Our operating rooms send used instruments and linen to one collection area all day, and porters push every load by hand. We want a self-driving delivery robot for this: a closed cabinet on wheels, with a screen for a face.

1. Quantity: 20 a year. It is a middle-priced product: cost matters, but not ahead of reliable service.
2. It carries 150 kg on trays, pushed fully in or left at the door. Up to 30 kg of that may stand on an upper level.
3. Both levels take instrument trays of 480 x 250 mm (DIN 58952-3).
4. It is at most 750 mm wide, 700 mm deep and 1,450 mm tall, and weighs at most 130 kg empty. It turns round within a 1 m circle.
5. Loaded, it travels at 0.9 m/s or more on the level.
6. Loaded, it takes ramps of 1:12 and, driving forwards, sills of 10 mm. It stays put on the ramp without power.
7. It works six hours on a charge and charges itself at a wall dock, which we will build to suit.
8. It stops for people and obstacles ahead, even if its computer fails. A standing person can reach a stop control.
9. The cabinet stays locked without power, against a pull of 300 N. It opens for the recipient, and staff can open it when the robot is dead. One person can roll a dead robot away.
10. The cargo space wipes clean with disinfectant. A drink spilled on top must not reach the electronics.
11. The middle of the touch screen is 1.0 to 1.3 m above the floor.
12. Drives and battery can be changed without taking off the outer skin.
13. The maker is a small sheet-metal and machine-building shop. There is no money for moulding or press tools.

The designer's answer:

**What the ramp and the brakes ask**

I allow 110 kg for the robot, so 260 kg rolls in all. A 1:12 ramp pulls back with 260 x 9.81 x 0.083 = 212 N, and rolling resistance at 2% adds 51 N. On two wheels of 100 mm radius that is 13 N m each. Stopping at 1.5 m/s² down the same ramp takes 390 + 212 = 602 N, or 30 N m a wheel for a moment.

A 0.95 N m servo motor behind a 30:1 planetary gearbox gives 0.95 x 30 x 0.92 = 26 N m, and the gearbox takes 44 N m peak. At 3,000 rpm the 200 mm wheel runs at 1.05 m/s. The spring brakes, 1 N m on each motor, hold 2 x 1 x 30 / 0.1 = 600 N without power.

**Six wheels that all stay on the floor**

To turn within 1 m, the driven wheels must stand near the middle. With the axle 24 mm ahead of it, the rear corners sweep a circle of about 0.86 m. With the axle 200 mm ahead they would sweep 1.13 m. Castors then go at both ends.

On a rigid chassis, a sill under a castor lifts a driven wheel. Sprung driven wheels cure that, but their force is fixed. The loaded ramp at a friction of 0.4 needs about 660 N on them, which would leave an empty 100 kg robot only 320 N on its four castors.

So each drive sits on a rocker. The arm turns on a 16 mm pin, with the driven wheel 65 mm behind it and the front castor ahead. With the castor trailing, its contact is 83 mm ahead of the pin, so the driven wheel takes 83/148 = 56% of the pin's load, whatever that load is. I estimate 460 N on both driven wheels empty and 800 N loaded. The pin is level with the axle, so pulling presses the driven wheels down. A 10 mm sill swings the arm by about 4 degrees; it has 4.5 nose up and 6 nose down.

Both rear castors hang on one beam that rocks 2 degrees each way, or 16 mm between them. The body therefore rests on three pins. With trays at the door I estimate 1,440 N on the rear pair, 720 N each against a rating of 150 kg (1,470 N).

A spring under each arm's tail resists forward nodding of the body. It is preloaded 22 mm at 3.8 N/mm, so 84 N at 145 mm from the pin gives 12 N m. It clears the arm by 1 mm on a level floor and takes no load off the wheel there.

**Keeping wheel loads out of the gearbox**

A wheel hung on the gearbox shaft would load the gearbox bearings. Instead, a C45 shaft runs in two 6204 bearings inside a turned housing that reaches into the dished wheel. The outer bearing's middle is only 10 mm from the wheel's, so it carries 1.5 times the wheel load, about 700 N with the trays pushed fully in. The gearbox shaft enters a keyed socket and gives torque only.

The arm is milled from 30 mm 6061 plate, with both bores cut in one set-up so that pin and axle are parallel. Shafts and pins are turned.

**Welded below, bolted above**

Sill blows enter at the pivots, so the chassis is welded S235: a 4 mm laser-cut plate, sawn 30 x 30 tube and 8 mm lugs reamed in line after welding. Above it, a frame of 30 x 30 aluminium profile is sawn, tapped and screwed. It needs no jig, and slot nuts let the fitter set brackets and plates.

**A cargo box that slides out**

The cargo space is a welded liner of 304 stainless: 1.2 mm walls and a plain 3 mm floor, flush with the sill of the doorway. The doorway is 490 mm wide for the 480 mm tray. A 600 x 300 mm sterile unit does not fit. The floor lies on two cross rails with 210 mm clear between them. The whole 1,472 N on a line midway gives 77 N m over a section of 750 mm³, or 103 MPa, against a yield of about 205 MPa for 304. Trays at the door stand over the rear rail and bend the floor less.

The door is 4 mm aluminium on two riveted torque hinges of 1.5 N m. It leans 3 degrees, so its weight turns it with under 0.5 N m, and it stays where it is left. A slotted stay stops it at 110 degrees.

A magnetic lock would let go without power. A bought rotary latch stays locked, holds 2,000 N and opens under 200 N. For a dead robot, a key turns a cam that pushes the latch's pawl.

**Energy under the floor**

The lithium iron phosphate pack of 25.6 V and 48 Ah holds 1,229 Wh, or 205 W for six hours. Level driving and electronics should draw about 160 W. Lead-acid of the same energy would weigh about 35 kg instead of 12. The pack sits low on the chassis plate, under a padded strap. It comes out at the rear once the liner is drawn.

**A skin without moulds**

Twenty a year cannot carry a moulding tool. Steel sheet of 1 mm would weigh 7.9 kg/m², and 4 mm ABS weighs 4.2. The shell is one ABS sheet, laser-cut and bent hot round four 80 mm corners. The routed deck, sill and jambs are bonded to it, then filled and painted as one. The head's visor and hood are bent the same way. Small odd shapes, such as sensor holders and the grip, are printed in PA12.

**Stopping without the computer**

A scanner looks out through a slot at each end. A safety relay reads their fields, the stop button and a watchdog, brakes both drives, then removes their torque and closes the brakes after 0.8 s. From 1.05 m/s a level stop takes 1.05²/(2 x 1.5) = 0.37 m. The forward field is 1.1 m, three times that, as a wet floor lengthens the stop. Down a ramp, loaded, such braking would need a friction of about 602 / 800 = 0.75. So the robot slows to 0.4 m/s before each ramp down that its map shows, and brakes there at 0.5 m/s²: that takes 130 + 212 = 342 N, a friction of 0.43, and it stands after 0.4 / 0.5 = 0.8 s, just as the brakes close. The relay's delay must be lengthened by the drivers' response time, which has to be worked out. The control board sets both limits in the drivers, which keep them if the computer fails. A hand lever in the rear slot lifts both brakes through one Bowden cable, and its switch keeps the drives off.

**Cables**

Motor cables rise through grommets in the chassis plate, with slack for the arms. Screen and stop cables run up inside the steel neck. The latch cable has slack for 500 mm, so the liner is drawn first and then unplugged.

**Building and servicing**

The order is chassis, frame, scanners, electronics plate and neck; then the finished shell is lowered over them. Castor beam and drives are pinned in from below, and battery, liner and door go in from behind. Front panel and head close it.

A drive comes out downwards as one module, with the robot on 250 mm trestles. The computer, servo drivers, safety relay and both circuit boards stand on one plate behind the front covers.

**Check against the brief**

1. Quantity: met, with no moulding or press tool. Price: not costed.
2. Payload of 150 kg: met for floor and castors, as worked above. The shelf with 30 kg: to be tested.
3. Trays on both levels: met; the shelf is 287 mm deep between its lips. The latch stands into the doorway, so what goes in on the lower level may be at most 160 mm high.
4. Size: met, at 671 mm wide over the switch lever, about 600 deep and 1,315 tall, turning in 0.86 m. Mass: estimated at 100 kg, to be weighed.
5. Speed: met, 1.05 m/s.
6. Ramp: the torque is enough (13 of 26 N m), but with trays at the door the tyres need a friction of about 0.4; to be tested. Holding: the brakes are strong enough, 600 N against 212, but the tyres' grip is to be tested. Sills: to be tested. From rest I estimate a 750 N pull and a friction of 0.53; with the load at the door it needs 0.63, and so a run-up.
7. Six hours and docking: to be tested.
8. Stopping: missed. The scanners carry no safety rating and there is no bumper, so this needs a risk assessment. Both must be replaced by safety-rated ones to IEC 61496-3, which are dearer; their mounts and the height of their slots have to be worked out. A loaded stop on the level needs a friction of about 0.5, more with the trays at the door, and a wet floor lengthens it. Down a ramp, at the lower speed and braking, it needs about 0.43. This is to be tested on a wet ramp with the trays at the door, and on tyres with more grip if it slides there. Stop button: met, 1,157 mm up.
9. Lock: the latch holds 2,000 N against 300, and a key opens a dead robot. For the recipient the control board releases the latch; how the robot recognises that person has to be settled before release. The door's pull tab sits some 220 mm above the latch, so how far the top corner bends out is to be tested. Rolling it away against the gearboxes: to be tested.
10. Wiping: met for the welded liner; the latch, stay and shelf rails inside it have to be wiped round. The door's foam gasket must be a grade with a closed skin, or it soaks up liquid. Spills: a rubber collar seals the neck. The deck falls towards the front cover, and the 1 mm joint behind the cover's top edge would let a drink in, so a rubber strip 1.6 mm thick, bonded to the deck's edge, closes it. The grooves beside the cover stay open; to be tested. The joint round the head's top, up to 0.9 mm wide and just above the screen, is open too: it needs a rubber strip, which isn't in the model yet.
11. Screen: met, 1,149 mm.
12. Service: met; the drives come out below, and the pack, 180 mm deep, lifts out between rails 210 mm apart.
13. Tooling: met; bending forms are the only shaped tools.

One more need, which the brief does not list, is missed: parked and empty, a push of roughly 120 N at the head may lift the rear castors. That comes of a short wheelbase under a tall head, and it could fall on someone. The drives must move forward whole, with their castors, wheels and the pins about which the body nods, by at most 80 mm, where the rear corners sweep 0.98 m, and up to 20 kg of ballast must go low at the rear. How much of each has to be worked out for a person leaning on the head and for an empty stop down a ramp; the shell gets deeper, ramps take more torque, and both ramps and stops take more grip.

The model below has neither the safety-rated scanners nor the moved drives, the ballast and the head's rubber strip. I hold back its release until they are in it and it has stopped on the wet ramp without sliding.

design.py (build123d, millimetres) builds the pieces and their assembly, and ends with product, the parts list, where each made piece names the folder of its shop programs. Its other words: bodies: what moves as one, the first standing still; joins: how the copies of a body hold; joints: a tree, each at 0 in the pose drawn; stops: copies that meet at the end of a range; loops: pins that close a linkage; couples: gears, screws, belts and cables; followers: pushed along until they touch; rolls: how it runs on the floor; springs: their two ends; cables: drawn only; order: each copy with the way it comes from, and how far; show: about six seconds of the product at work; along: threaded on before the wire is fixed; carries: the load of its use; yearly: how many are made in a year; spec: the ratings, loads, sizes and flows of such a product; drives: what moves each axis; tools: tool points with their payload. Part 1 of 5:

FILE: design.py
"""A hospital delivery robot: two driven wheels, four castors, a cargo cabinet and a screen face. The front faces -y."""

import math
from collections import defaultdict
from contextlib import contextmanager

from build123d import *


# ---- Cabinet. On a leaning face, u runs across, v up the face and w into the robot.
BODY_W = 660
BODY_D = 600  # where front and rear would meet the floor
CORNER_R = 80
SKIRT_Z = 28
FRONT_LEAN = 4.8
REAR_LEAN = 3
SKIN = 4  # ABS sheet of all covers
SEAM = 0.4  # bonded joint in the middle of the rear
DECK_Z = 930  # at the front edge
DECK_RISE = 3.5
DECK_T = 5
DECK_EDGE_R = 4
AERIAL_AT = (-110, 175)  # x, y on the deck
AERIAL_D, AERIAL_H, AERIAL_STUD, AERIAL_HOLE = 40, 4, 12, 12.5
BLOCK = (40, 20, 20)  # fixing block, bonded to a side wall
BLOCK_SCREW = 32  # from the wall
BLOCK_HOLE, BLOCK_WASHER = 7, (12, 4.3, 1.6)  # a block's screw passes an oversize hole, under a large washer
GUIDE_PIN, GUIDE_GAP = (8, 18), 4  # the guide blocks stand this far over their brackets
LOW_BLOCK_Y = (-180, 118)
HIGH_BLOCK_Y = (-120, 90)
DECK_BLOCK_Y = (-80, 150)
STRAP = (70, 20)  # lap strap behind the seam
BATTEN_T, STRAP_PITCH = 15, 40
SKIRT_STRAP_V = (55, 115)

# ---- Front opening, covers and scanner slot
OPENING_W, OPENING_V, OPENING_R = 410, 151, 60
BEVEL, BLEND_R = 16, 10
LAND = 6  # of jambs and sill, flush with the shell
JAMB_DEPTH = 37
JAMB_LAP, SILL_LAP = 20, 13  # bonded behind the shell
JAMB_V = (285, 928)
SILL_NOTCH_V, SILL_NOTCH_R = (223, 253), 9  # at both ends of the scanner slot
JAMB_SCREW_V = (340, 500, 713, 873)
STRIP_U, STRIP_V, STRIP_T = (172, 218), (284, 905), 2  # steel strip that carries panel and cover
CATCH_U = 180  # screws and hooks on the strips
COVER_W, COVER_V, COVER_R, COVER_EDGE_R = 400, 689, 36, 3
COVER_POST_W, COVER_POST_V, COVER_POST_WALL = 14, (743, 900), 6
COVER_HOOK_V, COVER_HOOK, COVER_DROP = 880, (6, 10, 6), 8  # width, height and thickness of the hook; it drops so far behind the strip
COVER_BRACKET_T, COVER_SCREW_W, INSERT = 2, 18, (5, 8)  # the cover's screws stand upright, so far behind the front
COVER_SEAL = (1.6, 4)  # thickness and height of the rubber strip between deck and cover
PANEL_W, PANEL_V = 377, (312, 740)
PANEL_SCREW_V = 725
SPEAKER_V, SPEAKER_RING_STEP, SPEAKER_RINGS, SPEAKER_VENT = 567, 15, 4, 4
SPEAKER_CUP_D, SPEAKER_CUP_H = 134, 12
GRIP_W, GRIP_H, GRIP_V, GRIP_DEPTH = 106, 22, 462, 20
LEDGE_W, LEDGE_V, LEDGE_PROUD = 404, (281, 318), 6
LEDGE_SCREW_V = 296
LEDGE_PLAY = 0.6  # of the teal panel's foot behind the ledge's lip, before paint
SLOT_Z, SLOT_BACK_Y = 216, -185
TRAY_W, TRAY_T, TRAY_TOP = 400, 2, 300
TRAY_FOOT_Y, TRAY_SCREW = -220, (110, -232)
SCANNER_GAP = (-55, 29)  # cut-out in the floor of the slot
RIB_X, RIB_T, RIB_H, RIB_Y = 154, 8, 60, -243
RIB_SCREW_Z = (230, 262)
RIB_MASK_T, TAB_T, TAB_Z = 1, 2.5, (222, 253)
TAB_LINE = ((SLOT_BACK_Y, 158), (-240, 158), (-262, 183), (-290, 199))  # y, x
TAB_EAR, TAB_SCREW = (20, 50, 3), (169, 263)
FRONT_SCANNER = (-216, 178)  # y, z of its base
REAR_SCANNER_Y = 255
SCANNER_RISER, SCANNER_RISER_LEG, SCANNER_RISER_T = 80, 16, 4  # lifts the rear scanner to the front one's height
SCANNER_W, SCANNER_H, SCANNER_BASE_H, SCANNER_PITCH = 50, 70, 34, 40
REAR_SLOT_V, REAR_SLOT_DEPTH = (168, 253), 90

# ---- Sensors and switches in the skin
SONAR_U, SONAR_V, SONAR_PITCH, SONAR_D = 118, 480, 26, 16
WINDOW_U, WINDOW_V, WINDOW = 158, 534, (14, 60)
RANGER_U, RANGER_V = 172, 127
RANGER_WINDOWS = ((-6, 19, 8), (12, 8, 8))  # middle, width and height of the two windows
SIDE_SONAR = (-24, 481)  # y, z
SIDE_WINDOW_AT, SIDE_WINDOW = (137, 534), (14, 70)
SIDE_RANGER_Y, SIDE_RANGER_Z = (-119, 85), 129
BUTTON_Y, BUTTON_Z, BUTTON_D = -31, (867, 784), 16
BUTTON_BEZEL, BUTTON_CAP, BUTTON_TRAVEL, BUTTON_DEPTH = (21, 5), (14, 9), 2.5, 28
SWITCH_AT, SWITCH_SHAFT, SWITCH_LEVER, SWITCH_LEVER_DROP = (157, 184), 8, (14, 64), 22
HOLDER_H, EAR_T, SENSOR_PLUG = 9, 1.6, (12, 12, 8)
SONAR_BODY, SONAR_EARS = (46, 20), (0, 32)  # width and height; pitch of the two screws
WINDOW_BODY, WINDOW_EARS = (18, 76), (0, 86)
RANGER_BODY, RANGER_EARS = (34, 13), (43, 0)
SWITCH_BODY, SWITCH_EARS, SWITCH_DEPTH, SWITCH_SQUARE = (40, 40), (0, 52), 36, 5

# ---- Neck and head
NECK_W, NECK_Y, NECK_T, NECK_R = 172, (-91, 62), 2, 6
NECK_TOP_Z = 1038
NECK_FOOT_T, NECK_TOP_T = 4, 6
NECK_COVER_Y = (0, 68)
NECK_BACK_TOP = 965
NECK_GAP, SEAL_W, SEAL_T, SEAL_GRIP = 3, 12, 3, 0.5  # the collar that shuts the gap in the deck
NECK_SCREW_Y, NECK_SCREW_Z = 32, 1002
NECK_FOOT_W, NECK_FOOT_SCREW_X = 250, 108
NECK_NOTCH = (70, 17)  # way for the cables, under the deck
HEAD_SCREWS = [(x, y) for x in (-55, 55) for y in (-55, 30)]
HEAD_CABLE_Y, HEAD_CABLE_D = -15, 50
HEAD_W, HEAD_H, HEAD_D = 452, 275, 377
HEAD_Y, HEAD_Z = -221, 998  # lower edge of the face
HEAD_FACET, HEAD_BEND_R = 23, 6
HEAD_TOP_RISE, HEAD_FLOOR_RISE, HEAD_BACK_LEAN = 9, 3, 11
HEAD_TOP_R, HEAD_LOW_R = 60, 50
HEAD_SPLIT_Y = 74  # where floor and hood meet
HEAD_FRAME_T, HEAD_BLOCK_Y = 4, (-130, 35)
HOOD_SCREW_V, HOOD_REST_Y = (90, 235), -170
SCREEN_WINDOW, SCREEN_Z = (256, 190), 1149
SCREEN_CASE, VESA, SCREEN_SOCKET_PITCH = (290, 226, 32), 100, 22  # VESA 100 mount
POCKET_AT = (-4, 1157)  # y, z
POCKET_RIM = ((-62, -86), (85, -63), (62, 80), (-85, 70))  # corners, about POCKET_AT
POCKET_R, POCKET_FLANGE, POCKET_WALL, POCKET_DEPTH, POCKET_PROUD = 20, 5, 3, 27, 2
POCKET_STEP = (3, 7)  # width and height of the step round its floor
POCKET_FLOOR = 4

# ---- Chassis
PLATE_W, PLATE_Y, PLATE_Z, PLATE_T = 604, (-248, 282), 148, 4
PLATE_NOTCH = (172, -215)  # the front castors swing up past these corners
TUBE, TUBE_WALL, TUBE_R, TUBE_VENT = 30, 2, 3, 4
REAR_TUBE_WALL, REAR_TUBE_R = 3, 4.5  # the castor beam's pivot twists this tube on a sill
CASTOR_X, CASTOR_Y = 225, 208
FRONT_CASTOR_Y = -202  # swivelled forward, its wheel clears the skirt with the arm at its stop
RAIL_X, RAIL_Y, OUTRIGGER_L = 155, (-215, CASTOR_Y - TUBE / 2), 70
BEAM_WEB, BEAM_MITRE, BEAM_SWING = (280, 40), 60, 2  # the beam that carries both rear castors
CABLE_HOLE, CABLE_HOLE_D = (70, -165), 30
POST_ACCESS = 16  # a rear post's screw passes so up into the rear tube
BATTERY, BATTERY_Y = (260, 180, 185), 45
BATTERY_TRAY_T, BATTERY_LIP, BATTERY_PLAY = 1.5, 25, 3.5  # the pack's sizes hold to 2 mm
BATTERY_STRAP_W, BATTERY_STRAP_T, BATTERY_PAD_T, BATTERY_SQUEEZE = 40, 2, 10, 3
BATTERY_CUSHION = (100, 16, 5)  # foam that takes up that play on all four sides
BATTERY_PLUG, BATTERY_PLUG_Y, BATTERY_PLUG_Z = (16, 22, 22), 60, 295
BATTERY_DATA, BATTERY_DATA_Z = (16, 14, 14), 250
STRAP_PAD = (24, 40, 10)
BAFFLE_Y, BAFFLE_TOP, BAFFLE_T, BAFFLE_FOOT, BAFFLE_SCREW = 188, 270, 2, (260, 30), (115, 170)
CONTACT_X, CONTACT_Y, CONTACT_BLOCK, CONTACT_T, CONTACT_PITCH = 80, 262, (40, 36, 30), 2, 20
RELEASE_AT, RELEASE_BASE, RELEASE_SCREW = (140, 252), (56, 40, 16), (21, -13)  # the brakes' hand release, in the rear slot
RELEASE_LEVER, RELEASE_SWING, RELEASE_NIPPLE = (90, 14, 10), 60, (9, 12)

# ---- Drive modules. Along the axle, a counts outward from the gearbox's face
WHEEL_D, WHEEL_W, TRACK, TREAD, AXLE_Y = 200, 50, 540, 15, -24
GEAR_RATIO, MOTOR_NM, MOTOR_RPM, GEAR_EFFICIENCY, GEAR_PEAK_NM = 30, 0.95, 3000, 0.92, 44
FLANGE, PILOT_D, BOLT_CIRCLE = 60, 50, 70  # servo flange of frame 60
GEAR_L, GEAR_FLANGE_T, MOTOR_L, BRAKE_L, ENCODER_L = 73, 14, 70, 29, 21
ROTOR_D, ROTOR_SHAFT, CARRIER_D, CARRIER_L, MOTOR_SOCKET_Y = 31, 8, 40, 52, -40
GEAR_SHAFT_D, GEAR_SHAFT_L, GEAR_KEY = 14, 30, 5  # key DIN 6885
BRAKE_LEVER, BRAKE_LEVER_SWING = (70, 10, 3), 8  # reach, width and thickness
ARM_X, ARM_T, ARM_BOSS_R = 212, 30, 42
PIVOT_Y, PIVOT_Z = -89, WHEEL_D / 2  # level with the axle, so that braking holds the front up and pulling presses the drive wheels down
NOSE_UP, NOSE_DOWN = 4.5, 6  # the arm's swing
ARM_NOSE, ARM_BELLY_Y, ARM_THROAT_Y, ARM_TAIL_Y = (-158, 105), (-39, 14), 22, 77  # corners of its underside
ARM_CROWN_R, ARM_CROWN_SLOPE, ARM_TAIL_HOLE = 30, 15, 22  # where the tail meets its spring
ARM_HUMP, ARM_R = (66, 12), 9  # over the axle
PAD_W, PAD_Y, PAD_T, PAD_TAIL_W = 100, (-242, -134, -84), 10, 34  # front edge, shoulder and end
PAD_SCREW_Y, PAD_THREAD = (-140, -118), 17
PIN_D, PIN_PLAY, PIN_HEAD, PIN_GROOVE = 16, 0.04, (22, 4), (12, 3.15)
KEEPER_W, KEEPER_T, KEEPER_SCREW = 24, 3, 26
LUG_T, LUG_W, LUG_PLAY = 8, 40, 0.3
BEARING_D, BEARING_OD, BEARING_W = 20, 47, 14  # 6204
BEARING_A, SPACER_L = 36, 6
HOUSING_D, HOUSING_FLANGE_T, HOUSING_SPIGOT, HOUSING_LIP, HOUSING_LIP_D = 58, 8, 4, 3, 41
SOCKET_D, SOCKET_A, SOCKET_DEPTH, SOCKET_RELIEF = 28, 9, 24, (19.5, 4)
HUB_D, HUB_L, HUB_KEY = 42, 26, (6, 20, 3.5)  # key DIN 6885: width, length, depth in the shaft
END_CAP, WASHER_BORE = (32, 4), 8.4
SPRING_Y, SPRING_GAP = 56, 1  # under each arm's tail, which clears it on a level floor
SPRING_D, SPRING_WIRE, SPRING_COILS, SPRING_FREE, SPRING_FITTED = 30, 2.5, 5, 60, 38  # 3.8 N/mm, preloaded to 84 N
SEAT_FLANGE, SEAT_SPIGOT, SEAT_BORE = (32, 4), (24.6, 11), 10.2
SLEEVE_D, SLEEVE_WALL, SPRING_PAD = 14, 1.5, (30, 12)
REBOUND_RING, NOSE_RING_X = (40, 16, 8), 236
CHAMFER = 0.5  # lead-in of seats and shafts

# ---- Upper frame of T-slot profile 30 x 30, slot 8
PROFILE, GROOVE, GROOVE_LIP, PROFILE_CORE = 30, 8.2, 2.1, 6.8
POST_X, POST_Y, FRAME_TOP = 268, (-165, CASTOR_Y), 910
FLOOR_Z, CROSS_RAIL_Y, END_THREAD = 350, (-75, 50, 165), 24
BRACKET_W, BRACKET_T, CROSS_HOLE = 24, 3, (8.2, 13.5, 9)  # hole, and its counterbore down to the core

# ---- Cargo space and door
# The doorway and both levels take an instrument tray of 480 x 250, DIN 58952-3.
LINER_Y, LINER_TOP, LINER_T, CARGO_FLOOR_T = -73, 872, 1.2, 3
LINER_GAP, LINER_SPACER_D, LINER_SCREW_Z = 2, 24, (420, 800)  # the gap lies between liner and posts
DOORWAY, DOORWAY_TOP = 490, 860
DOOR_FRAME_W, DOOR_FRAME_V, DOOR_FRAME_T = 524, (318, 902), 3
DOOR_W, DOOR_V, DOOR_T, DOOR_PULL, DOOR_PULL_V = 516, (339, 885), 4, 22, (700, 860)
GASKET_W, GASKET_T, GASKET_SQUEEZE = 9, 6, 2  # soft polyurethane foam, 6 kPa
HINGE_U, HINGE_V, HINGE, DOOR_SWING = -260, (399, 825), (56, 60, 2), 110
HINGE_KNUCKLE, HINGE_PIN, HINGE_AXIS, HINGE_HOLES = 10, 6, 5.3, (20, 36)
STRIKER_V, STRIKER_REACH, LATCH_PLATE_T = 563, 32, 8  # the striker's bar lies so far behind the door's face
LOCK_U = 186
DOOR_TUG = 300  # N, a firm pull at the locked door
STAY_V, STAY_W, STAY_T, STAY_SPACER = 848, 22, 3, (10, 6.2, 4)
STAY_DOOR_PIN, STAY_FIXED_PIN = (-100, 19), (-40, 26)  # across, and behind the door's face
STAY_BAR, STAY_LUG, STAY_LUG_PITCH = (30, 8), (60, 25, 8), 40
REED_AT, DOOR_MAGNET_AT = (-100, 882), (-91, 878)  # the magnet faces one end of the reed
SHELF_Z, SHELF_W, SHELF_Y, SHELF_T, SHELF_LIP = 610, 470, (-62, 228), 1.5, 18
SHELF_RAIL, SHELF_RAIL_T, SHELF_SCREW = (50, 25), 2, (214, 115)
PAYLOAD_KG = 150

# ---- Electronics plate: width, height and depth of each unit, its places (x, z) and its sockets
CHASSIS_W, CHASSIS_Z, CHASSIS_T, CHASSIS_SCREW_X = 336, (316, 908), 4, 150  # all its screws lie between the panel strips
FAN_SHELF, FAN_Y, GRILLE, GUARD_T = (92, 104), -148, (6, 10, 7), 1
UNIT_EAR, UNIT_SOCKET = 2, 6
UNITS = {
    "Servo driver": ((76, 118, 32), [(-125, 435), (125, 435)], {"plus": (0, 16), "minus": (0, -6), "motor": (-14, -42), "encoder": (14, -42), "bus": (14, 44), "stop": (-14, 44)}),
    "Main fuse": ((26, 76, 24), [(-57, 430)], {"in": (0, -26), "out": (0, 26)}),
    "Minus bar": ((26, 76, 24), [(57, 430)], {"in": (0, -26), "a": (0, -1), "b": (0, 13), "c": (0, 27)}),
    "Contactor": ((52, 64, 42), [(0, 430)], {"in": (-14, -14), "out": (14, -14), "coil": (-10, 22), "mirror": (10, 22)}),
    "Branch fuse": ((26, 56, 24), [(-14, 565)], {"in": (0, -18), "out": (0, 18)}),
    "Precharge resistor": ((24, 56, 18), [(26, 565)], {"in": (0, 18), "out": (0, -18)}),
    "Regulator": ((110, 76, 30), [(-108, 570)], {"plus": (38, 13), "minus": (38, -20), "out": (10, 24)}),
    "Converter": ((110, 76, 30), [(108, 570)], {"in": (-38, -20), "a": (0, 24), "b": (40, 24)}),
    "Safety relay": ((90, 90, 42), [(40, 682)], {"coil": (-33, -34), "mirror": (-11, -34), "right": (11, -34), "left": (33, -34), "supply": (-33, -8), "release": (33, -12),
                                                 "front": (33, 6), "rear": (33, 24), "reset": (-33, 14), "state": (-33, 34), "stop": (-11, 34), "field": (11, 34)}),
    "Computer": ((150, 110, 42), [(90, 808)], {"supply": (18, -42), "usb": (-60, -7), "front": (38, -42), "rear": (60, -42), "video": (-50, 42), "touch": (-26, 42), "aerial": (44, 42)}),
}
BOARD_T, STANDOFF_H, BOARD_INSET = 1.6, 8, 5
BOARDS = {
    "Power board": ((130, 70), (-98, 675), {"supply": (0, -24), "converter": (50, 4), "relay": (50, -14), "control": (-20, 24), "front": (-50, -14), "rear": (-50, 8)}),
    "Control board": ((170, 110), (-80, 805), {"supply": (-35, -46), "brake right": (-60, -46), "brake left": (62, -46), "fan": (40, -46), "can right": (-10, -46), "can left": (15, -46),
                                               "speaker": (72, -24), "usb": (72, -4), "relay": (72, 20), "field": (72, 37), "panel": (50, 46), "door": (20, 46), "button": (-10, 46), "side left": (-35, 46),
                                               "latch": (-62, 46), "side right": (-70, 10), "battery": (-70, -12)}),
}  # size, place and plugs

CLEAR = {3: 3.4, 4: 4.5, 5: 5.5, 6: 6.6, 8: 9}  # clearance holes by thread
TAP_DRILL = {3: 2.5, 4: 3.3, 5: 4.2, 6: 5, 8: 6.8}
PILOT = {2.9: 2.3, 4.2: 3.3}  # for tapping screws in plastic
CLINCH_HOLE = 5.4  # for a clinch nut M4

# ---- Bought units, to their data sheets
# Swivel castor
CASTOR_D = 100  # wheel diameter
CASTOR_W = 32  # tread width
CASTOR_H = 123  # total height, floor to plate top
CASTOR_PL = 100  # plate length
CASTOR_PW = 85  # plate width
CASTOR_PT = 3  # plate thickness
CASTOR_HX = 80  # bolt holes apart, along the plate's length
CASTOR_HY = 60  # bolt holes apart, along its width
CASTOR_HOLE = 9  # bolt hole
CASTOR_OFF = 30  # axle behind the swivel axis
CASTOR_HUB = 44  # hub length, between the fork's legs
CASTOR_AXLE = 10  # axle bolt
CASTOR_T = 2.5  # fork sheet thickness
CASTOR_RACE = 64  # diameter of the swivel bearing
CASTOR_RH = 10  # height of the swivel bearing
# Stop button
STOP_D = 22  # threaded body in the hole
STOP_COLLAR = 29.5  # collar diameter
STOP_COLLAR_H = 10  # collar height
STOP_HEAD = 40  # mushroom head diameter
STOP_HEAD_H = 14  # head height
STOP_RISE = 30  # head's top above the panel, without a key
STOP_TRAVEL = 5  # travel to the latch
STOP_PANEL = POCKET_FLOOR  # panel thickness that it is drawn for
STOP_MAX_PANEL = 5  # thickest panel
STOP_NUT = 29  # fixing ring diameter
STOP_NUT_H = 6  # fixing ring height
STOP_DEEP = 47  # depth behind the panel's front, without solder tabs
STOP_BLOCK_W = 10  # width of one contact block
STOP_BLOCK_L = 38  # length of the contact blocks
STOP_BLOCKS = 2  # contact blocks side by side
STOP_SCREW = 5.5  # head of a terminal screw, turned from behind (0: solder tabs)
# Loudspeaker
SPEAKER_W = 102  # frame's width, both ways
SPEAKER_DEEP = 37  # depth behind the flange
SPEAKER_CUT = 93  # cut-out
SPEAKER_PITCH = 81.5  # between the screw holes, both ways
SPEAKER_HOLE = 4.5  # screw hole
SPEAKER_TRAY = 21  # basket depth
SPEAKER_MAG = 60  # magnet diameter
SPEAKER_MAG_T = 10  # magnet thickness
SPEAKER_MAG_ID = 32  # magnet's hole
SPEAKER_PLATE = 3  # thickness of each steel plate at the magnet
# Fan
FAN_S = 80  # side of the square frame
FAN_T = 25  # depth of the frame
FAN_P = 71.5  # pitch of the four screw holes
FAN_HOLE = 4.3  # screw hole
FAN_FL = 4  # thickness of each of the two flanges
FAN_BORE = 76.4  # air duct's inner diameter
FAN_HUB = 35  # rotor hub's diameter
FAN_BLADES = 7  # blades
FAN_ARMS = 4  # struts that hold the motor
FAN_ARM = 3  # depth of the struts
FAN_WIRE = 1.4  # lead's outer diameter
# Cam lock
LOCK_D = 19  # barrel's thread
LOCK_FLAT = 16  # barrel across its two flats
LOCK_L = 30  # barrel length under the head
LOCK_HEAD = 23  # head diameter
LOCK_HEADH = 2.5  # head height
LOCK_PLUG = 13  # plug diameter
LOCK_AF = 22  # nut across flats
LOCK_NUT = 3  # nut thickness
LOCK_DOOR = DOOR_T  # door thickness that the nut is drawn for
LOCK_CAM = 35  # cam length from the plug's axis
LOCK_CAMW = 16  # cam width
LOCK_CAMT = 2  # cam thickness
LOCK_OFFSET = 0  # cam's tip stands back from its root by; turned over, it stands forward
LOCK_SCREW = 8  # cam screw's head, across flats
LOCK_KEYW = 7.5  # key blade width
LOCK_KEYL = 16  # key blade length in the plug
# Slot nut
SLOT_NUT_THREAD = 6  # thread diameter
SLOT_NUT_L = 20  # length along the groove
SLOT_NUT_W = 13.5  # width under the lips
SLOT_NUT_B = 5.6  # thickness under the lips
SLOT_NUT_EDGE = 3.4  # height of the upright sides, above the bevels
SLOT_NUT_NECK = 7.8  # width of the rib that stands in the opening
SLOT_NUT_RIB = 1.2  # height of that rib
SLOT_NUT_END = 7  # from the thread's axis to the near end
SLOT_NUT_BALL = 3.5  # diameter of the sprung ball
SLOT_NUT_OUT = 1.3  # the ball stands out, pressed in by the groove's floor
# Blind rivet
RIVET_D = 4  # body diameter
RIVET_HOLE = 4.1  # drilled hole
RIVET_HEAD = 8.4  # head diameter
RIVET_CROWN = 1.7  # height of the head
RIVET_BULB = 5.8  # diameter of the set blind end
# Bore circlip
BORE_CLIP_T = 1.75  # ring thickness
BORE_CLIP_LUG = 6.4  # height of the lugs, across the ring
BORE_CLIP_B = 4.4  # ring's width opposite the gap
BORE_CLIP_HOLE = 2.5  # plier holes
BORE_CLIP_GROOVE = 49.5  # groove diameter
BORE_CLIP_GAP = 7.3  # gap between the lugs, fitted
# Shoulder screw ISO 7379
SHOULDER_D, SHOULDER_L = 10, 100
SHOULDER_THREAD, SHOULDER_NECK = (8, 13), (6.25, 2.8)  # diameter and length; the neck is part of the thread's length
SHOULDER_HEAD, SHOULDER_SOCKET = (16, 7), (5, 4.2)
# Electric rotary latch. About the striker's bar: y runs down the door, z out through it
LATCH_T, LATCH_Y, LATCH_Z = 18, (-20, 44), (-38, 17)  # the case
LATCH_MOUTH, LATCH_SCREWS = 9, ((-12, -29), (36, -29))
BOLT_X, BOLT_T, BOLT_Y, BOLT_PIN = -13, 5, 11, 6  # the rotary bolt and its pivot
BOLT_R, BOLT_FINGER, BOLT_TURN = 18, (21, 6), 56
PAWL_Y, PAWL, PAWL_REACH, LATCH_TRAVEL = 25, 8, 11, 5  # the pawl's end stands out of the case as its hand release
LATCH_PULL = 100  # N, of its gear motor at the pawl
STRIKER_D, STRIKER_LEGS, STRIKER_PLATE, STRIKER_PITCH = 6, 15, (26, 50, 4), 34
# M12 panel socket and angled plug, IEC 61076-2-101
M12, M12_CORE, M12_REACH = 12, 8.4, 8.5
SOCKET_THREAD, SOCKET_FACE, SOCKET_TAIL, SOCKET_FLANGE, SOCKET_NUT = 16, 10, 9, (20, 3), (19, 3)
PLUG_RING, PLUG_BODY, PLUG_TURN, PLUG_ARM = (20, 14), 19, 26, 29
# Flanged bush
BUSH_BORE = 16  # shaft diameter
BUSH_OD = 22  # outside diameter
BUSH_PRESS = 0.045  # it is s7, for a bore H7
BUSH_L = 16  # length in all, flange included
BUSH_FLANGE = 28  # flange diameter
BUSH_T = 3  # flange thickness
BUSH_CH = 0.4  # chamfers

# ---- Sizes and planes that follow from these
SIDES = (-1, 1)  # the robot's right, its left
UP, DOWN = (Align.CENTER, Align.CENTER, Align.MIN), (Align.CENTER, Align.CENTER, Align.MAX)
FAR = 2000


def tan(degrees):
    return math.tan(math.radians(degrees))


def slanted(origin, x_dir, normal_angle):
    """A plane whose normal lies at that angle from +y toward +z."""
    return Plane(origin, x_dir, Vector(0, 1, 0).rotate(Axis.X, normal_angle))


def front_y(z, w=0):
    return -BODY_D / 2 + z * tan(FRONT_LEAN) + w * math.hypot(1, tan(FRONT_LEAN))


def rear_y(z):
    return BODY_D / 2 - z * tan(REAR_LEAN)


def height_on(plane, y):
    return plane.origin.Z - (y - plane.origin.Y) * plane.z_dir.Y / plane.z_dir.Z


def meeting(a, b):
    """y and z of the line in which two planes across the robot meet."""
    line = a.intersect(b)
    return line.position.Y, line.position.Z


def side_plane(side, x=BODY_W / 2):
    return Plane((side * x, 0, 0), (0, side, 0), (side, 0, 0))


FRONT = slanted((0, -BODY_D / 2, 0), (1, 0, 0), 180 - FRONT_LEAN)
REAR = slanted((0, BODY_D / 2, 0), (-1, 0, 0), REAR_LEAN)
DECK = slanted((0, front_y(DECK_Z), DECK_Z), (1, 0, 0), 90 + DECK_RISE)
UNDER_DECK = DECK.offset(-DECK_T)
HEAD_TOP = slanted((0, HEAD_Y, HEAD_Z + HEAD_H), (1, 0, 0), 90 + HEAD_TOP_RISE)
HEAD_FLOOR = slanted((0, HEAD_Y, HEAD_Z), (1, 0, 0), 90 + HEAD_FLOOR_RISE)
HEAD_BACK = slanted((0, HEAD_Y + HEAD_D, height_on(HEAD_FLOOR, HEAD_Y + HEAD_D)), (-1, 0, 0), HEAD_BACK_LEAN)
HEAD_CORNERS = [meeting(HEAD_FLOOR, HEAD_BACK), meeting(HEAD_TOP, HEAD_BACK)]
PANEL_W_DEPTH = JAMB_DEPTH - SKIN  # of the teal panel's face
PLATE_TOP = PLATE_Z + PLATE_T
TUBE_TOP = PLATE_TOP + TUBE
AXLE_Z = WHEEL_D / 2
GEAR_X = ARM_X - ARM_T / 2
HUB_A = BEARING_A + 2 * (BEARING_W + SPACER_L)
SHAFT_END_A = HUB_A + HUB_L - 1
KEY_A = HUB_A + 1.5 + HUB_KEY[1] / 2
HOUSING_END_A = HUB_A - SPACER_L + HOUSING_LIP
CLIP_SLOT = 1.85  # DIN 472
FORK = ARM_T + 2 * (BUSH_T + LUG_PLAY)  # between the lugs
PIN_L = FORK + 2 * LUG_T + 1.4
ARM_TOP = CASTOR_H
SLEEVE_L = SHOULDER_L - PLATE_T - 2 * SEAT_FLANGE[1] - SPRING_FITTED
SEAT_Z = PLATE_Z - SLEEVE_L  # top of the spring's upper seat
SEAT_TRAVEL = SPRING_FITTED - 2 * SEAT_SPIGOT[1]  # the spigots meet before the spring goes solid
BATTERY_TOP = PLATE_TOP + BATTERY_TRAY_T + BATTERY[2]
STRAP_Z = TUBE_TOP + STRAP_PAD[2]
FLOOR_TOP = FLOOR_Z + CARGO_FLOOR_T
DOORWAY_V = (FLOOR_TOP / REAR.y_dir.Z, DOORWAY_TOP)  # its sill is flush with the floor
RAIL_Z = (FLOOR_Z - PROFILE / 2, FRAME_TOP - PROFILE / 2)
FRAME_W = 2 * POST_X - PROFILE  # between the posts
LINER_W = FRAME_W - 2 * LINER_GAP
BLOCK_X = BODY_W / 2 - SKIN - BLOCK_SCREW
NECK_FOOT_TOP = FRAME_TOP + NECK_FOOT_T
HEAD_FRAME_Z = NECK_TOP_Z + NECK_TOP_T
SCREEN_BACK_Y = HEAD_Y + SKIN + SCREEN_CASE[2]
HEAD_BLOCK_X = HEAD_W / 2 - SKIN - BLOCK_SCREW
DOOR_FACE = DOOR_FRAME_T + GASKET_T - GASKET_SQUEEZE + DOOR_T  # above the shell's rear
DOOR_STRAP_V = (DOOR_FRAME_V[0] + STRAP[1] / 2, DOOR_FRAME_V[1] - STRAP[1] / 2)
DOOR = REAR.location * Pos(0, sum(DOOR_V), DOOR_FACE) * Rot(0, 0, 180)  # hinged on the robot's right
LATCH_AT = (LINER_W / 2 - LINER_T - LATCH_PLATE_T, sum(DOOR_V) - STRIKER_V)
LATCH = DOOR * Pos(*LATCH_AT, -STRIKER_REACH)  # on the face of its plate
STRIKER_RIVETS = [(LATCH_AT[0] + BOLT_X, LATCH_AT[1] + k * STRIKER_PITCH / 2) for k in SIDES]
LOCK_AT = (LOCK_U, LATCH_AT[1] + PAWL_Y + LATCH_TRAVEL - 0.5 - LOCK_CAMW / 2)  # turned level, the cam has pushed the pawl clear of the bolt
LATCH_LEAD = (LATCH * Pos(-LATCH_T / 2, BOLT_Y, LATCH_Z[0])).position
CHASSIS_Y = CROSS_RAIL_Y[0] - PROFILE / 2 - CHASSIS_T
CHASSIS = Plane((0, CHASSIS_Y, 0), (1, 0, 0), (0, -1, 0))
FLANGE_BOLTS = [tuple(Vector(BOLT_CIRCLE / 2, 0).rotate(Axis.Z, 45 + 90 * k))[:2] for k in range(4)]
SCANNER_SCREWS = [(k * SCANNER_PITCH / 2, k * SCANNER_PITCH / 2) for k in SIDES]


def mirrored(*points):
    """Each point and its image across the middle of the robot."""
    return [(side * p[0], *p[1:]) for side in SIDES for p in points]


def corners(width, height, x=0, y=0):
    return [(x + i * width / 2, y + j * height / 2) for i in SIDES for j in SIDES]


def ears(pitch):
    return [(k * pitch[0] / 2, k * pitch[1] / 2) for k in SIDES]


def unit_screws(size, x=0, z=0):
    width, height = size[:2]
    return corners(width - 16, height + 12, x, z) if width > 100 else [(x, z + k * (height / 2 + 6)) for k in SIDES]


def board_screws(size, x=0, z=0):
    return corners(size[0] - 2 * BOARD_INSET, size[1] - 2 * BOARD_INSET, x, z) + [(x, z)]


# ---- Sketch helpers
def span(x0, x1, y0, y1, r=0):
    """A rectangle between its edges."""
    with BuildSketch() as sketch:
        with Locations(((x0 + x1) / 2, (y0 + y1) / 2)):
            RectangleRounded(abs(x1 - x0), abs(y1 - y0), r) if r else Rectangle(abs(x1 - x0), abs(y1 - y0))
    return sketch.sketch


def outline(points, radii=None):
    """A polygon; radii gives {index of a corner: radius}."""
    area = sum(a[0] * b[1] - a[1] * b[0] for a, b in zip(points, [*points[1:], points[0]]))
    with BuildSketch() as sketch:
        Polygon(*(points if area > 0 else points[::-1]), align=None)
        for k, r in (radii or {}).items():
            fillet(sketch.vertices().sort_by_distance((*points[k], 0))[0], r)
    return sketch.sketch


def folded(points, t, inside):
    """Section of a sheet t thick that lies left of the line through points, with one inside radius or one for each bend."""
    line = [Vector(p) for p in points]
    lefts = [(b - a).normalized().rotate(Axis.Z, 90) for a, b in zip(line, line[1:])]
    other = [p + (a + b) * (t / (1 + a.dot(b))) for p, a, b in zip(line, [lefts[0], *lefts], [*lefts, lefts[-1]])]
    radii = {}
    for k in range(1, len(line) - 1):
        r = inside[k - 1] if isinstance(inside, tuple) else inside
        outer, inner = (k, -1 - k) if lefts[k - 1].cross(lefts[k]).Z > 0 else (-1 - k, k)
        radii |= {outer: r + t, inner: r}
    return outline([(p.X, p.Y) for p in line + other[::-1]], radii)


def turned(points):
    """Half section (diameter, z) of a round piece, ready to revolve about z."""
    return Plane.XZ * outline([(d / 2, z) for d, z in points])


def tapped_hole(d, depth):
    """Half section of a blind thread that runs down from z = 0, with its drilled run-out."""
    core, bottom = TAP_DRILL[d], -depth - 4
    return turned([(0, 0), (d, 0), (d, -depth), (core, -depth), (core, bottom), (0, bottom - core / 2 * tan(20))])


# ---- Shell and front
def ranger_windows():
    with BuildSketch() as sketch:
        for u, width, height in RANGER_WINDOWS:
            with Locations((u, 0)):
                RectangleRounded(width, height, 1)
    return sketch.sketch


def front_opening(inset=0):
    return span(inset - OPENING_W / 2, OPENING_W / 2 - inset, OPENING_V + inset, FAR, OPENING_R - inset)


def on_side(side, y, z, turn=0):
    return side_plane(side).location * Location((side * y, z, 0), (0, 0, turn))


def on_front(u, v, w=0, turn=0):
    return FRONT.location * Location((u, v, -w), (0, 0, turn))


# The outer face at each sensor, z outward
FRONT_RANGERS = [on_front(s * RANGER_U, RANGER_V, turn=90 - 90 * s) for s in SIDES]
SIDE_RANGERS = [on_side(s, y, SIDE_RANGER_Z, 90 - 90 * s) for s in SIDES for y in SIDE_RANGER_Y]
SIDE_SONARS = [on_side(s, *SIDE_SONAR) for s in SIDES]
SIDE_WINDOWS = [on_side(s, *SIDE_WINDOW_AT) for s in SIDES]
PANEL_SONARS = [on_front(s * SONAR_U, SONAR_V, PANEL_W_DEPTH) for s in SIDES]
PANEL_WINDOWS = [on_front(s * WINDOW_U, WINDOW_V, PANEL_W_DEPTH) for s in SIDES]
BUTTONS = [on_side(-1, BUTTON_Y, z) for z in BUTTON_Z]
MAIN_SWITCH = on_side(-1, *SWITCH_AT)


def make_body_shell():
    """One ABS sheet, bent hot round all four corners. Sill, jambs and deck are bonded to it bare; the joints are filled and sanded, and all is painted as one."""
    with BuildPart() as cabinet:
        profile = [(front_y(SKIRT_Z), SKIRT_Z), (rear_y(SKIRT_Z), SKIRT_Z), meeting(UNDER_DECK, REAR), meeting(UNDER_DECK, FRONT)]
        extrude(Plane.YZ * outline(profile), BODY_W / 2, both=True)
        fillet([e for e in cabinet.edges() if abs((e % 0).Z) > 0.9], CORNER_R)
    with BuildPart() as shell:
        thicken([f for f in cabinet.faces() if abs(f.normal_at().Z) < 0.5], -SKIN)
        extrude(FRONT * front_opening(-LAND), 2 * SKIN, both=True, mode=Mode.SUBTRACT)
        with BuildSketch(REAR):
            add(span(-FRAME_W / 2 - 1, FRAME_W / 2 + 1, FLOOR_Z - 2, LINER_TOP + 5))  # for the liner
            Rectangle(SEAM, 2 * FAR)
            with Locations(*mirrored(*[(STRAP_PITCH / 2, v) for v in DOOR_STRAP_V])):
                Circle(CLEAR[4] / 2)
        extrude(amount=2 * SKIN, both=True, mode=Mode.SUBTRACT)
        extrude(REAR * span(-BODY_W, BODY_W, *REAR_SLOT_V), REAR_SLOT_DEPTH, both=True, mode=Mode.SUBTRACT)
        with BuildSketch(*FRONT_RANGERS, *SIDE_RANGERS):
            add(ranger_windows())
        with BuildSketch(*SIDE_SONARS):
            with GridLocations(SONAR_PITCH, 0, 2, 1):
                Circle(SONAR_D / 2 + 0.2)
        with BuildSketch(*SIDE_WINDOWS):
            RectangleRounded(*SIDE_WINDOW, 2)
        with BuildSketch(*BUTTONS):
            Circle(BUTTON_D / 2 + 0.1)
        with BuildSketch(MAIN_SWITCH):
            Circle(SWITCH_SHAFT / 2 + 0.5)
        extrude(amount=2 * SKIN, both=True, mode=Mode.SUBTRACT)
    return shell.part


def along_deck(y):
    return (y - DECK.origin.Y) / DECK.y_dir.Y


DECK_L = along_deck(meeting(UNDER_DECK, REAR)[0]) - DECK_T * tan(DECK_RISE)
DECK_FRONT = along_deck(meeting(UNDER_DECK, FRONT)[0]) - DECK_T * tan(DECK_RISE)
DECK_NECK_HOLE = (-NECK_W / 2 - NECK_GAP, NECK_W / 2 + NECK_GAP, along_deck(NECK_Y[0] - NECK_GAP), along_deck(NECK_Y[1] + NECK_GAP), 5)
DECK_NOTCH = (-COVER_W / 2 - 1.5, COVER_W / 2 + 1.5, -20, SKIN + 1, 4.5)  # takes the top of the upper cover


def make_deck():
    with BuildPart() as deck:
        extrude(span(-BODY_W / 2, BODY_W / 2, DECK_FRONT, DECK_L, CORNER_R), -DECK_T)
        fillet(deck.edges().group_by(Axis.Z)[-1], DECK_EDGE_R)
        with BuildSketch():
            add([span(*DECK_NECK_HOLE), span(*DECK_NOTCH)])
            with Locations((AERIAL_AT[0], along_deck(AERIAL_AT[1]))):
                Circle(AERIAL_HOLE / 2)
        extrude(amount=-DECK_T, mode=Mode.SUBTRACT)
    return deck.part


def make_cover_seal():
    """Is bonded to the edge of the deck's notch; the upper cover presses on it, so that spills run over the cover."""
    (t, height), edge = COVER_SEAL, DECK_NOTCH[3]
    with BuildPart() as seal:
        with BuildSketch(Plane.XY.offset(-DECK_T)):
            add(span(*DECK_NOTCH))
            add(span(-FAR, FAR, edge - t, FAR), mode=Mode.INTERSECT)
        extrude(amount=height)
    return seal.part


JAMB_SECTION = [(LAND, 0), (0, 0), (-BEVEL, -BEVEL), (-BEVEL, -JAMB_DEPTH), (JAMB_LAP, -JAMB_DEPTH), (JAMB_LAP, -SKIN), (LAND, -SKIN)]  # u from the opening's edge, -w
JAMB_MID = sum(JAMB_V) / 2
JAMB_PILOT_DEPTH = 16


def make_jamb():
    with BuildPart() as jamb:
        extrude(Plane.XZ * outline(JAMB_SECTION, {1: BLEND_R}), JAMB_V[1] - JAMB_MID, both=True)
        with Locations(*[(0, v - JAMB_MID, -JAMB_DEPTH) for v in JAMB_SCREW_V]):
            Cylinder(PILOT[4.2] / 2, JAMB_PILOT_DEPTH, align=UP, mode=Mode.SUBTRACT)
    return jamb.part


SILL_BLANK = (-OPENING_W / 2 - JAMB_LAP, OPENING_W / 2 + JAMB_LAP, OPENING_V - SILL_LAP, JAMB_V[0])


def sill_notches():
    with BuildSketch() as notches:
        add([span(s * (OPENING_W / 2 - 2 * BEVEL), s * (OPENING_W / 2 + LAND), *SILL_NOTCH_V, SILL_NOTCH_R) for s in SIDES])
    return notches.sketch


def make_sill():
    with BuildPart() as sill:
        extrude(Plane.XY.offset(-SKIN) * span(*SILL_BLANK), SKIN - JAMB_DEPTH)
        extrude(front_opening(-LAND) & span(*SILL_BLANK), -SKIN)
        extrude(front_opening(), BEVEL, dir=(0, 0, -1), taper=45, mode=Mode.SUBTRACT)
        extrude(front_opening(BEVEL), -JAMB_DEPTH, mode=Mode.SUBTRACT)
        crease = front_opening().wire()
        fillet([e for e in sill.edges().group_by(Axis.Z)[-1] if crease.distance_to(e @ 0.5) < 0.01], BLEND_R)
        extrude(sill_notches(), -JAMB_DEPTH, mode=Mode.SUBTRACT)
    return sill.part


def make_fixing_block():
    with BuildPart() as block:
        Box(*BLOCK, align=(Align.MIN, Align.CENTER, Align.MIN))
        with Locations((BLOCK_SCREW, 0, 0)):
            Hole(PILOT[4.2] / 2)
    return block.part


def make_guide_block():
    """Its pin drops into a bracket's slot: it steadies the shell's top, and leaves its height to the low blocks."""
    d, length = GUIDE_PIN
    with BuildPart() as block:
        Box(*BLOCK, align=(Align.MIN, Align.CENTER, Align.MIN))
        with Locations((BLOCK_SCREW, 0, 0)):
            Cylinder(d / 2, length, align=DOWN)
        chamfer(block.edges().group_by(Axis.Z)[0], 4, 2.5)
    return block.part


def make_seam_strap():
    with BuildPart() as strap:
        with BuildSketch():
            RectangleRounded(*STRAP, 2)
        extrude(amount=-SKIN)
    return strap.part


def make_door_batten():
    """Laps the seam above and below the doorway, and takes the door frame's screws."""
    with BuildPart() as batten:
        with BuildSketch():
            RectangleRounded(*STRAP, 2)
            with GridLocations(STRAP_PITCH, 0, 2, 1):
                Circle(PILOT[4.2] / 2, mode=Mode.SUBTRACT)
        extrude(amount=-BATTEN_T)
    return batten.part


def make_panel_strip():
    with BuildPart() as strip:
        with BuildSketch():
            add(span(*STRIP_U, *STRIP_V, 2))
            with Locations(*[(OPENING_W / 2, v) for v in JAMB_SCREW_V], (CATCH_U, LEDGE_SCREW_V)):
                Circle(CLEAR[4] / 2, mode=Mode.SUBTRACT)
            with Locations((CATCH_U, PANEL_SCREW_V)):
                Circle(CLINCH_HOLE / 2, mode=Mode.SUBTRACT)
            with Locations((CATCH_U, COVER_HOOK_V + (COVER_HOOK[1] + COVER_DROP) / 2)):
                RectangleRounded(COVER_HOOK[0] + 1.2, COVER_HOOK[1] + COVER_DROP + 1.2, 1, mode=Mode.SUBTRACT)  # for the cover's hook
        extrude(amount=STRIP_T / 2, both=True)
    return strip.part


def cover_outline():
    top = (DECK_Z - 0.5) / FRONT.y_dir.Z
    return outline([(-COVER_W / 2, COVER_V), (COVER_W / 2, COVER_V), (COVER_W / 2, top), (-COVER_W / 2, top)], {0: COVER_R, 1: COVER_R})


def make_upper_cover():
    with BuildPart() as cover:
        extrude(cover_outline(), -SKIN)
        fillet(cover.edges().group_by(Axis.Z)[-1], COVER_EDGE_R)
    return cover.part


def make_cover_post():
    """Bonded behind the cover. Its hook drops behind the panel strip, and a screw from below keeps it down."""
    (low, top), back, wall, (width, height, t) = COVER_POST_V, -JAMB_DEPTH, COVER_POST_WALL, COVER_HOOK
    behind, tip = back - STRIP_T - 0.3, COVER_HOOK_V - COVER_DROP
    hook = [(COVER_HOOK_V, back), (COVER_HOOK_V, behind), (tip + 3, behind), (tip, behind - 1.5), (tip, behind - t), (COVER_HOOK_V + height, behind - t), (COVER_HOOK_V + height, back)]
    with BuildPart() as post:
        with BuildSketch(Plane.YZ):
            add(span(low, top, back, -SKIN))
            add(span(low + 3 * wall, COVER_HOOK_V - wall, back + wall, -SKIN - wall, 5), mode=Mode.SUBTRACT)
        extrude(amount=COVER_POST_W / 2, both=True)
        extrude(Plane.YZ * outline(hook), width / 2, both=True)
        with Locations(Location((0, low, -COVER_SCREW_W), (90, 0, 0))):
            Cylinder(INSERT[0] / 2, INSERT[1] + 4, align=DOWN, mode=Mode.SUBTRACT)  # for a heat-set insert M4
    return post.part


def make_cover_bracket():
    """Lies under a screw of the teal panel; the cover's post stands on its leg."""
    face, top = -PANEL_W_DEPTH, COVER_POST_V[0]
    with BuildPart() as bracket:
        extrude(Plane.YZ * folded([(PANEL_SCREW_V - 8, face), (top, face), (top, 8 - COVER_SCREW_W)], COVER_BRACKET_T, COVER_BRACKET_T), COVER_POST_W / 2 + 1, both=True)
        with Locations((0, PANEL_SCREW_V, face)):
            Cylinder(CLEAR[4] / 2, COVER_BRACKET_T, align=UP, mode=Mode.SUBTRACT)
        with Locations(Location((0, top, -COVER_SCREW_W), (90, 0, 0))):
            Cylinder(CLEAR[5] / 2, COVER_BRACKET_T, align=UP, mode=Mode.SUBTRACT)  # oversize, as the post is bonded
    return bracket.part

def grip_arch(inset=0):
    """The finger recess: a flat foot, round shoulders and a slight crown."""
    half, high = GRIP_W / 2 - inset, GRIP_H - inset
    with BuildSketch() as arch:
        with BuildLine():
            foot = Line((0, inset), (half, inset))
            crown = JernArc((0, high), (1, 0), 4 * GRIP_W, -4)
            TangentArc(crown @ 1, foot @ 1, tangent=crown % 1)
            mirror(about=Plane.YZ)
        make_face()
    return arch.sketch


def make_teal_panel():
    with BuildPart() as panel:
        with BuildSketch():
            add(span(-PANEL_W / 2, PANEL_W / 2, *PANEL_V))
            with Locations((0, SPEAKER_V)):
                Circle(SPEAKER_VENT / 2, mode=Mode.SUBTRACT)
                for ring in range(1, SPEAKER_RINGS + 1):
                    with PolarLocations(ring * SPEAKER_RING_STEP, 6 * ring):
                        Circle(SPEAKER_VENT / 2, mode=Mode.SUBTRACT)
            with Locations(*mirrored((SONAR_U, SONAR_V))):
                with GridLocations(SONAR_PITCH, 0, 2, 1):
                    Circle(SONAR_D / 2 + 0.2, mode=Mode.SUBTRACT)
            with Locations(*mirrored((WINDOW_U, WINDOW_V))):
                RectangleRounded(*WINDOW, 2, mode=Mode.SUBTRACT)
            with Locations((0, GRIP_V)):
                add(grip_arch(), mode=Mode.SUBTRACT)
            with Locations(*mirrored((CATCH_U, PANEL_SCREW_V))):
                Circle(CLEAR[4] / 2, mode=Mode.SUBTRACT)
        extrude(amount=-SKIN)
    return panel.part


def make_grip_cup():
    """Fills the panel's arch; the scoop runs out at the foot and deepens upward."""
    with BuildPart() as cup:
        extrude(Plane.XY.offset(-SKIN) * span(-GRIP_W / 2 - 4, GRIP_W / 2 + 4, -4, GRIP_H + 4, 3), SKIN - GRIP_DEPTH - 2)
        extrude(grip_arch(0.2), -SKIN)
        with BuildPart(mode=Mode.SUBTRACT):
            extrude(grip_arch(1.4), -GRIP_DEPTH)
            extrude(Plane.YZ * outline([(1, 0), (GRIP_H, 0), (GRIP_H, -GRIP_DEPTH), (0.7 * GRIP_H, -GRIP_DEPTH)]), GRIP_W, both=True, mode=Mode.INTERSECT)
    return cup.part


def make_speaker_cup():
    with BuildPart() as cup:
        bore = SPEAKER_CUP_D - 6
        revolve(turned([(bore, 0), (SPEAKER_CUP_D, 0), (SPEAKER_CUP_D, SPEAKER_CUP_H), (SPEAKER_CUT, SPEAKER_CUP_H), (SPEAKER_CUT, SPEAKER_CUP_H - 3), (bore, SPEAKER_CUP_H - 3)]))
        with Locations(*[(u, v, 2) for u, v in corners(SPEAKER_PITCH, SPEAKER_PITCH)]):
            Cylinder(4.4, SPEAKER_CUP_H - 2 + 1.2, align=UP)  # the bosses rise past the speaker's card ring
            Hole(PILOT[4.2] / 2)
    return cup.part


def make_ledge():
    low, high = LEDGE_V
    face, edge = -PANEL_W_DEPTH + LEDGE_PLAY, OPENING_W / 2 - 0.5
    section = [(low, LEDGE_PROUD), (high, LEDGE_PROUD), (high + 3, face + 1.2), (high + 18, face + 1.2), (high + 18, face), (PANEL_V[0], face), (PANEL_V[0], -JAMB_DEPTH), (low, -JAMB_DEPTH)]
    half = [(LEDGE_W / 2, 2 * LEDGE_PROUD), (LEDGE_W / 2, LEDGE_W / 2 - edge), (edge - BEVEL, -BEVEL), (edge - BEVEL, -2 * JAMB_DEPTH)]
    with BuildPart() as ledge:
        extrude(Plane.YZ * outline(section, {0: 2, 1: 2, 2: 12}), LEDGE_W, both=True)
        extrude(Plane.XZ * outline(half + [(-u, w) for u, w in half[::-1]]), FAR, both=True, mode=Mode.INTERSECT)
        with Locations((0, LEDGE_SCREW_V, -JAMB_DEPTH)):
            with GridLocations(85, 0, 4, 1):
                Box(82, 24, JAMB_DEPTH + LEDGE_PROUD - 3, align=UP, mode=Mode.SUBTRACT)  # cells, open to the rear
            with GridLocations(2 * CATCH_U, 0, 2, 1):
                Cylinder(PILOT[4.2] / 2, JAMB_PILOT_DEPTH, align=UP, mode=Mode.SUBTRACT)
    return ledge.part


def make_slot_tray():
    """Apron, floor and back wall of the scanner slot."""
    apron = [(front_y(z, JAMB_DEPTH + 0.5), z) for z in (SLOT_Z, PLATE_TOP)]
    with BuildPart() as tray:
        extrude(Plane.YZ * folded([(SLOT_BACK_Y, TRAY_TOP), (SLOT_BACK_Y, SLOT_Z), *apron, (TRAY_FOOT_Y, PLATE_TOP)], TRAY_T, TRAY_T), TRAY_W / 2, both=True)
        with BuildSketch(Plane.XY.offset(SLOT_Z - 5)):
            add(span(*SCANNER_GAP, FRONT_SCANNER[0] - 20, 0, 2))
        extrude(amount=FRONT_SCANNER[1] + SCANNER_H + 10 - SLOT_Z, mode=Mode.SUBTRACT)
        extrude(FRONT * span(-65, 65, PLATE_Z - 10, PLATE_TOP + 11), -100, mode=Mode.SUBTRACT)  # passes the scanner's mount
        with BuildSketch(Plane.XY.offset(PLATE_TOP)):
            with Locations(*mirrored(TRAY_SCREW)):
                Circle(CLINCH_HOLE / 2)
        extrude(amount=TRAY_T, mode=Mode.SUBTRACT)
        with BuildSketch(Plane.XZ.offset(-SLOT_BACK_Y)):
            with Locations(*mirrored(*[(RIB_X, z) for z in RIB_SCREW_Z])):
                Circle(CLEAR[3] / 2)
            with Locations(TAB_SCREW):
                Circle(CLINCH_HOLE / 2)
        extrude(amount=-TRAY_T, mode=Mode.SUBTRACT)
    return tray.part


def make_slot_rib():
    length = SLOT_BACK_Y - RIB_Y
    with BuildPart() as rib:
        extrude(outline([(-RIB_T / 2, -length), (RIB_T / 2, -length), (RIB_T / 2, 0), (-RIB_T / 2, 0)], {0: 3, 1: 3}), RIB_H)
        chamfer(rib.edges().filter_by(Axis.X).group_by(Axis.Z)[0].sort_by(Axis.Y)[-1], TRAY_T + 0.5)  # clears the tray's bend
        with BuildSketch(Plane.XZ):
            with Locations(*[(0, z - SLOT_Z) for z in RIB_SCREW_Z]):
                Circle(PILOT[2.9] / 2)
        extrude(amount=10, mode=Mode.SUBTRACT)
    return rib.part


def make_rib_mask():
    with BuildPart() as mask:
        with BuildSketch():
            RectangleRounded(SLOT_BACK_Y - RIB_Y - 12, RIB_H - 2, 1)
        extrude(amount=RIB_MASK_T)
    return mask.part


def make_scanner_tab():
    """The black blade at the left end of the scanner slot. It lies against the rib, and its ear is screwed to the slot's back wall from the front."""
    x, (width, height, t) = TAB_LINE[0][1], TAB_EAR
    with BuildPart() as tab:
        extrude(folded([(x, y) for y, x in TAB_LINE], TAB_T, 3), TAB_Z[1] - TAB_Z[0])
        with BuildSketch(Plane.XZ.offset(-SLOT_BACK_Y)):
            add(span(x, x + width, 0, height))
            with Locations((TAB_SCREW[0], TAB_SCREW[1] - TAB_Z[0])):
                Circle(CLEAR[4] / 2, mode=Mode.SUBTRACT)
        extrude(amount=t)
    return tab.part


def make_scanner_mount():
    y, z = FRONT_SCANNER
    back = SLOT_BACK_Y + TRAY_T + 0.5 - y
    left, right = SCANNER_GAP[0] - 6, SCANNER_GAP[1] + 22
    with BuildPart() as mount:
        extrude(span(left, right, -SCANNER_W / 2, back + 3, 1), z - PLATE_TOP)
        extrude(span(left, right, back, back + 3, 1), z + SCANNER_H + 15 - PLATE_TOP)  # black ground behind the scanner
        with Locations((left + 18, 0, 0), (0, 0, 0)):
            Box(28, 28, z - PLATE_TOP - 3, align=UP, mode=Mode.SUBTRACT)
        with Locations(*SCANNER_SCREWS):
            Hole(CLEAR[3] / 2)
        with Locations((0, back, z - PLATE_TOP + 14)):
            Box(30, 10, 16, mode=Mode.SUBTRACT)  # for the scanner's cables
    return mount.part


RISER_SCREWS = mirrored(((SCANNER_RISER - SCANNER_RISER_LEG) / 2, 0))


def make_scanner_riser():
    """A bridge: the rear scanner looks out over the rear tube, the charging contacts and the dock's tongues."""
    height = FRONT_SCANNER[1] - PLATE_TOP
    with BuildPart() as riser:
        with BuildSketch():
            RectangleRounded(SCANNER_RISER, SCANNER_W, 2)
            with Locations(*RISER_SCREWS):
                Circle(PILOT[4.2] / 2, mode=Mode.SUBTRACT)
            with Locations(*SCANNER_SCREWS):
                Circle(CLEAR[3] / 2, mode=Mode.SUBTRACT)
        extrude(amount=height)
        Box(SCANNER_RISER - 2 * SCANNER_RISER_LEG, SCANNER_W, height - SCANNER_RISER_T, align=UP, mode=Mode.SUBTRACT)
    return riser.part


def holder(body, pitch):
    """A frame that takes a sensor and its two screws. It is bonded behind the window with the sensor in it, whose nose locates it."""
    with BuildPart() as frame:
        with BuildSketch():
            RectangleRounded(max(body[0] + 6, pitch[0] + 8), max(body[1] + 6, pitch[1] + 8), 3)
            Rectangle(body[0] + 0.6, body[1] + 0.6, mode=Mode.SUBTRACT)
            with Locations(*ears(pitch)):
                Circle(PILOT[2.9] / 2, mode=Mode.SUBTRACT)
        extrude(amount=-HOLDER_H)
    return frame.part


def make_sonar_holder():
    return holder(SONAR_BODY, SONAR_EARS)


def make_window_holder():
    return holder(WINDOW_BODY, WINDOW_EARS)


def make_ranger_holder():
    return holder(RANGER_BODY, RANGER_EARS)


def make_switch_holder():
    return holder(SWITCH_BODY, SWITCH_EARS)


# ---- Neck and head
def neck_screw_holes(d):
    with BuildSketch() as holes:
        with Locations((NECK_SCREW_Y, NECK_SCREW_Z)):
            Circle(d / 2)
    return Plane.YZ * holes.sketch


def make_neck():
    x, (front, rear) = NECK_W / 2, NECK_Y
    with BuildPart() as neck:
        extrude(Plane.XY.offset(NECK_FOOT_TOP) * folded([(-x, rear), (-x, front), (x, front), (x, rear)], NECK_T, NECK_R), NECK_TOP_Z - NECK_FOOT_TOP)
        extrude(neck_screw_holes(CLINCH_HOLE), NECK_W, both=True, mode=Mode.SUBTRACT)
        extrude(Plane.XZ * span(-NECK_NOTCH[0] / 2, NECK_NOTCH[0] / 2, FRAME_TOP - 10, NECK_FOOT_TOP + NECK_NOTCH[1], 4), FAR, mode=Mode.SUBTRACT)
    return neck.part


def make_neck_back():
    """Closes the neck where it passes the deck; the cover laps over it."""
    with BuildPart() as back:
        extrude(span(NECK_T - NECK_W / 2, NECK_W / 2 - NECK_T, NECK_FOOT_TOP, NECK_BACK_TOP), NECK_T)
    return back.part


def make_neck_cover():
    x, (front, rear) = NECK_W / 2 + NECK_T, NECK_COVER_Y
    with BuildPart() as cover:
        extrude(Plane.XY.offset(NECK_TOP_Z) * folded([(x, front), (x, rear), (-x, rear), (-x, front)], NECK_T, NECK_T), NECK_FOOT_TOP - NECK_TOP_Z)
        split(bisect_by=DECK.offset(SEAL_T + 0.3))
        extrude(neck_screw_holes(CLEAR[4]), NECK_W, both=True, mode=Mode.SUBTRACT)
    return cover.part


def make_neck_seal():
    """Is bonded to the deck and grips the neck, so that spills run round it."""
    def around(grow):
        x, front, rear = NECK_W / 2 + grow, along_deck(NECK_Y[0] - grow), along_deck(NECK_Y[1] + grow)
        return outline([(-x, front), (x, front), (x, rear), (-x, rear)], dict.fromkeys(range(4 if grow > 0 else 2), NECK_R + NECK_T + grow))

    with BuildPart() as seal:
        with BuildSketch():
            add(around(SEAL_W))
            add(around(-SEAL_GRIP), mode=Mode.SUBTRACT)
        extrude(amount=SEAL_T)
    return seal.part


NECK_FOOT_SCREWS = mirrored(*[(NECK_FOOT_SCREW_X, y) for y in CROSS_RAIL_Y[:2]])


def make_neck_foot():
    with BuildPart() as foot:
        with BuildSketch():
            add(span(-NECK_FOOT_W / 2, NECK_FOOT_W / 2, NECK_Y[0] - 7, NECK_Y[1] + 7, 6))
            add(span(20 - NECK_W / 2, NECK_W / 2 - 20, NECK_Y[0] + 30, NECK_Y[1] - 25, 10), mode=Mode.SUBTRACT)
            with Locations(*NECK_FOOT_SCREWS):
                Circle(CLEAR[6] / 2, mode=Mode.SUBTRACT)
        extrude(amount=NECK_FOOT_T)
    return foot.part
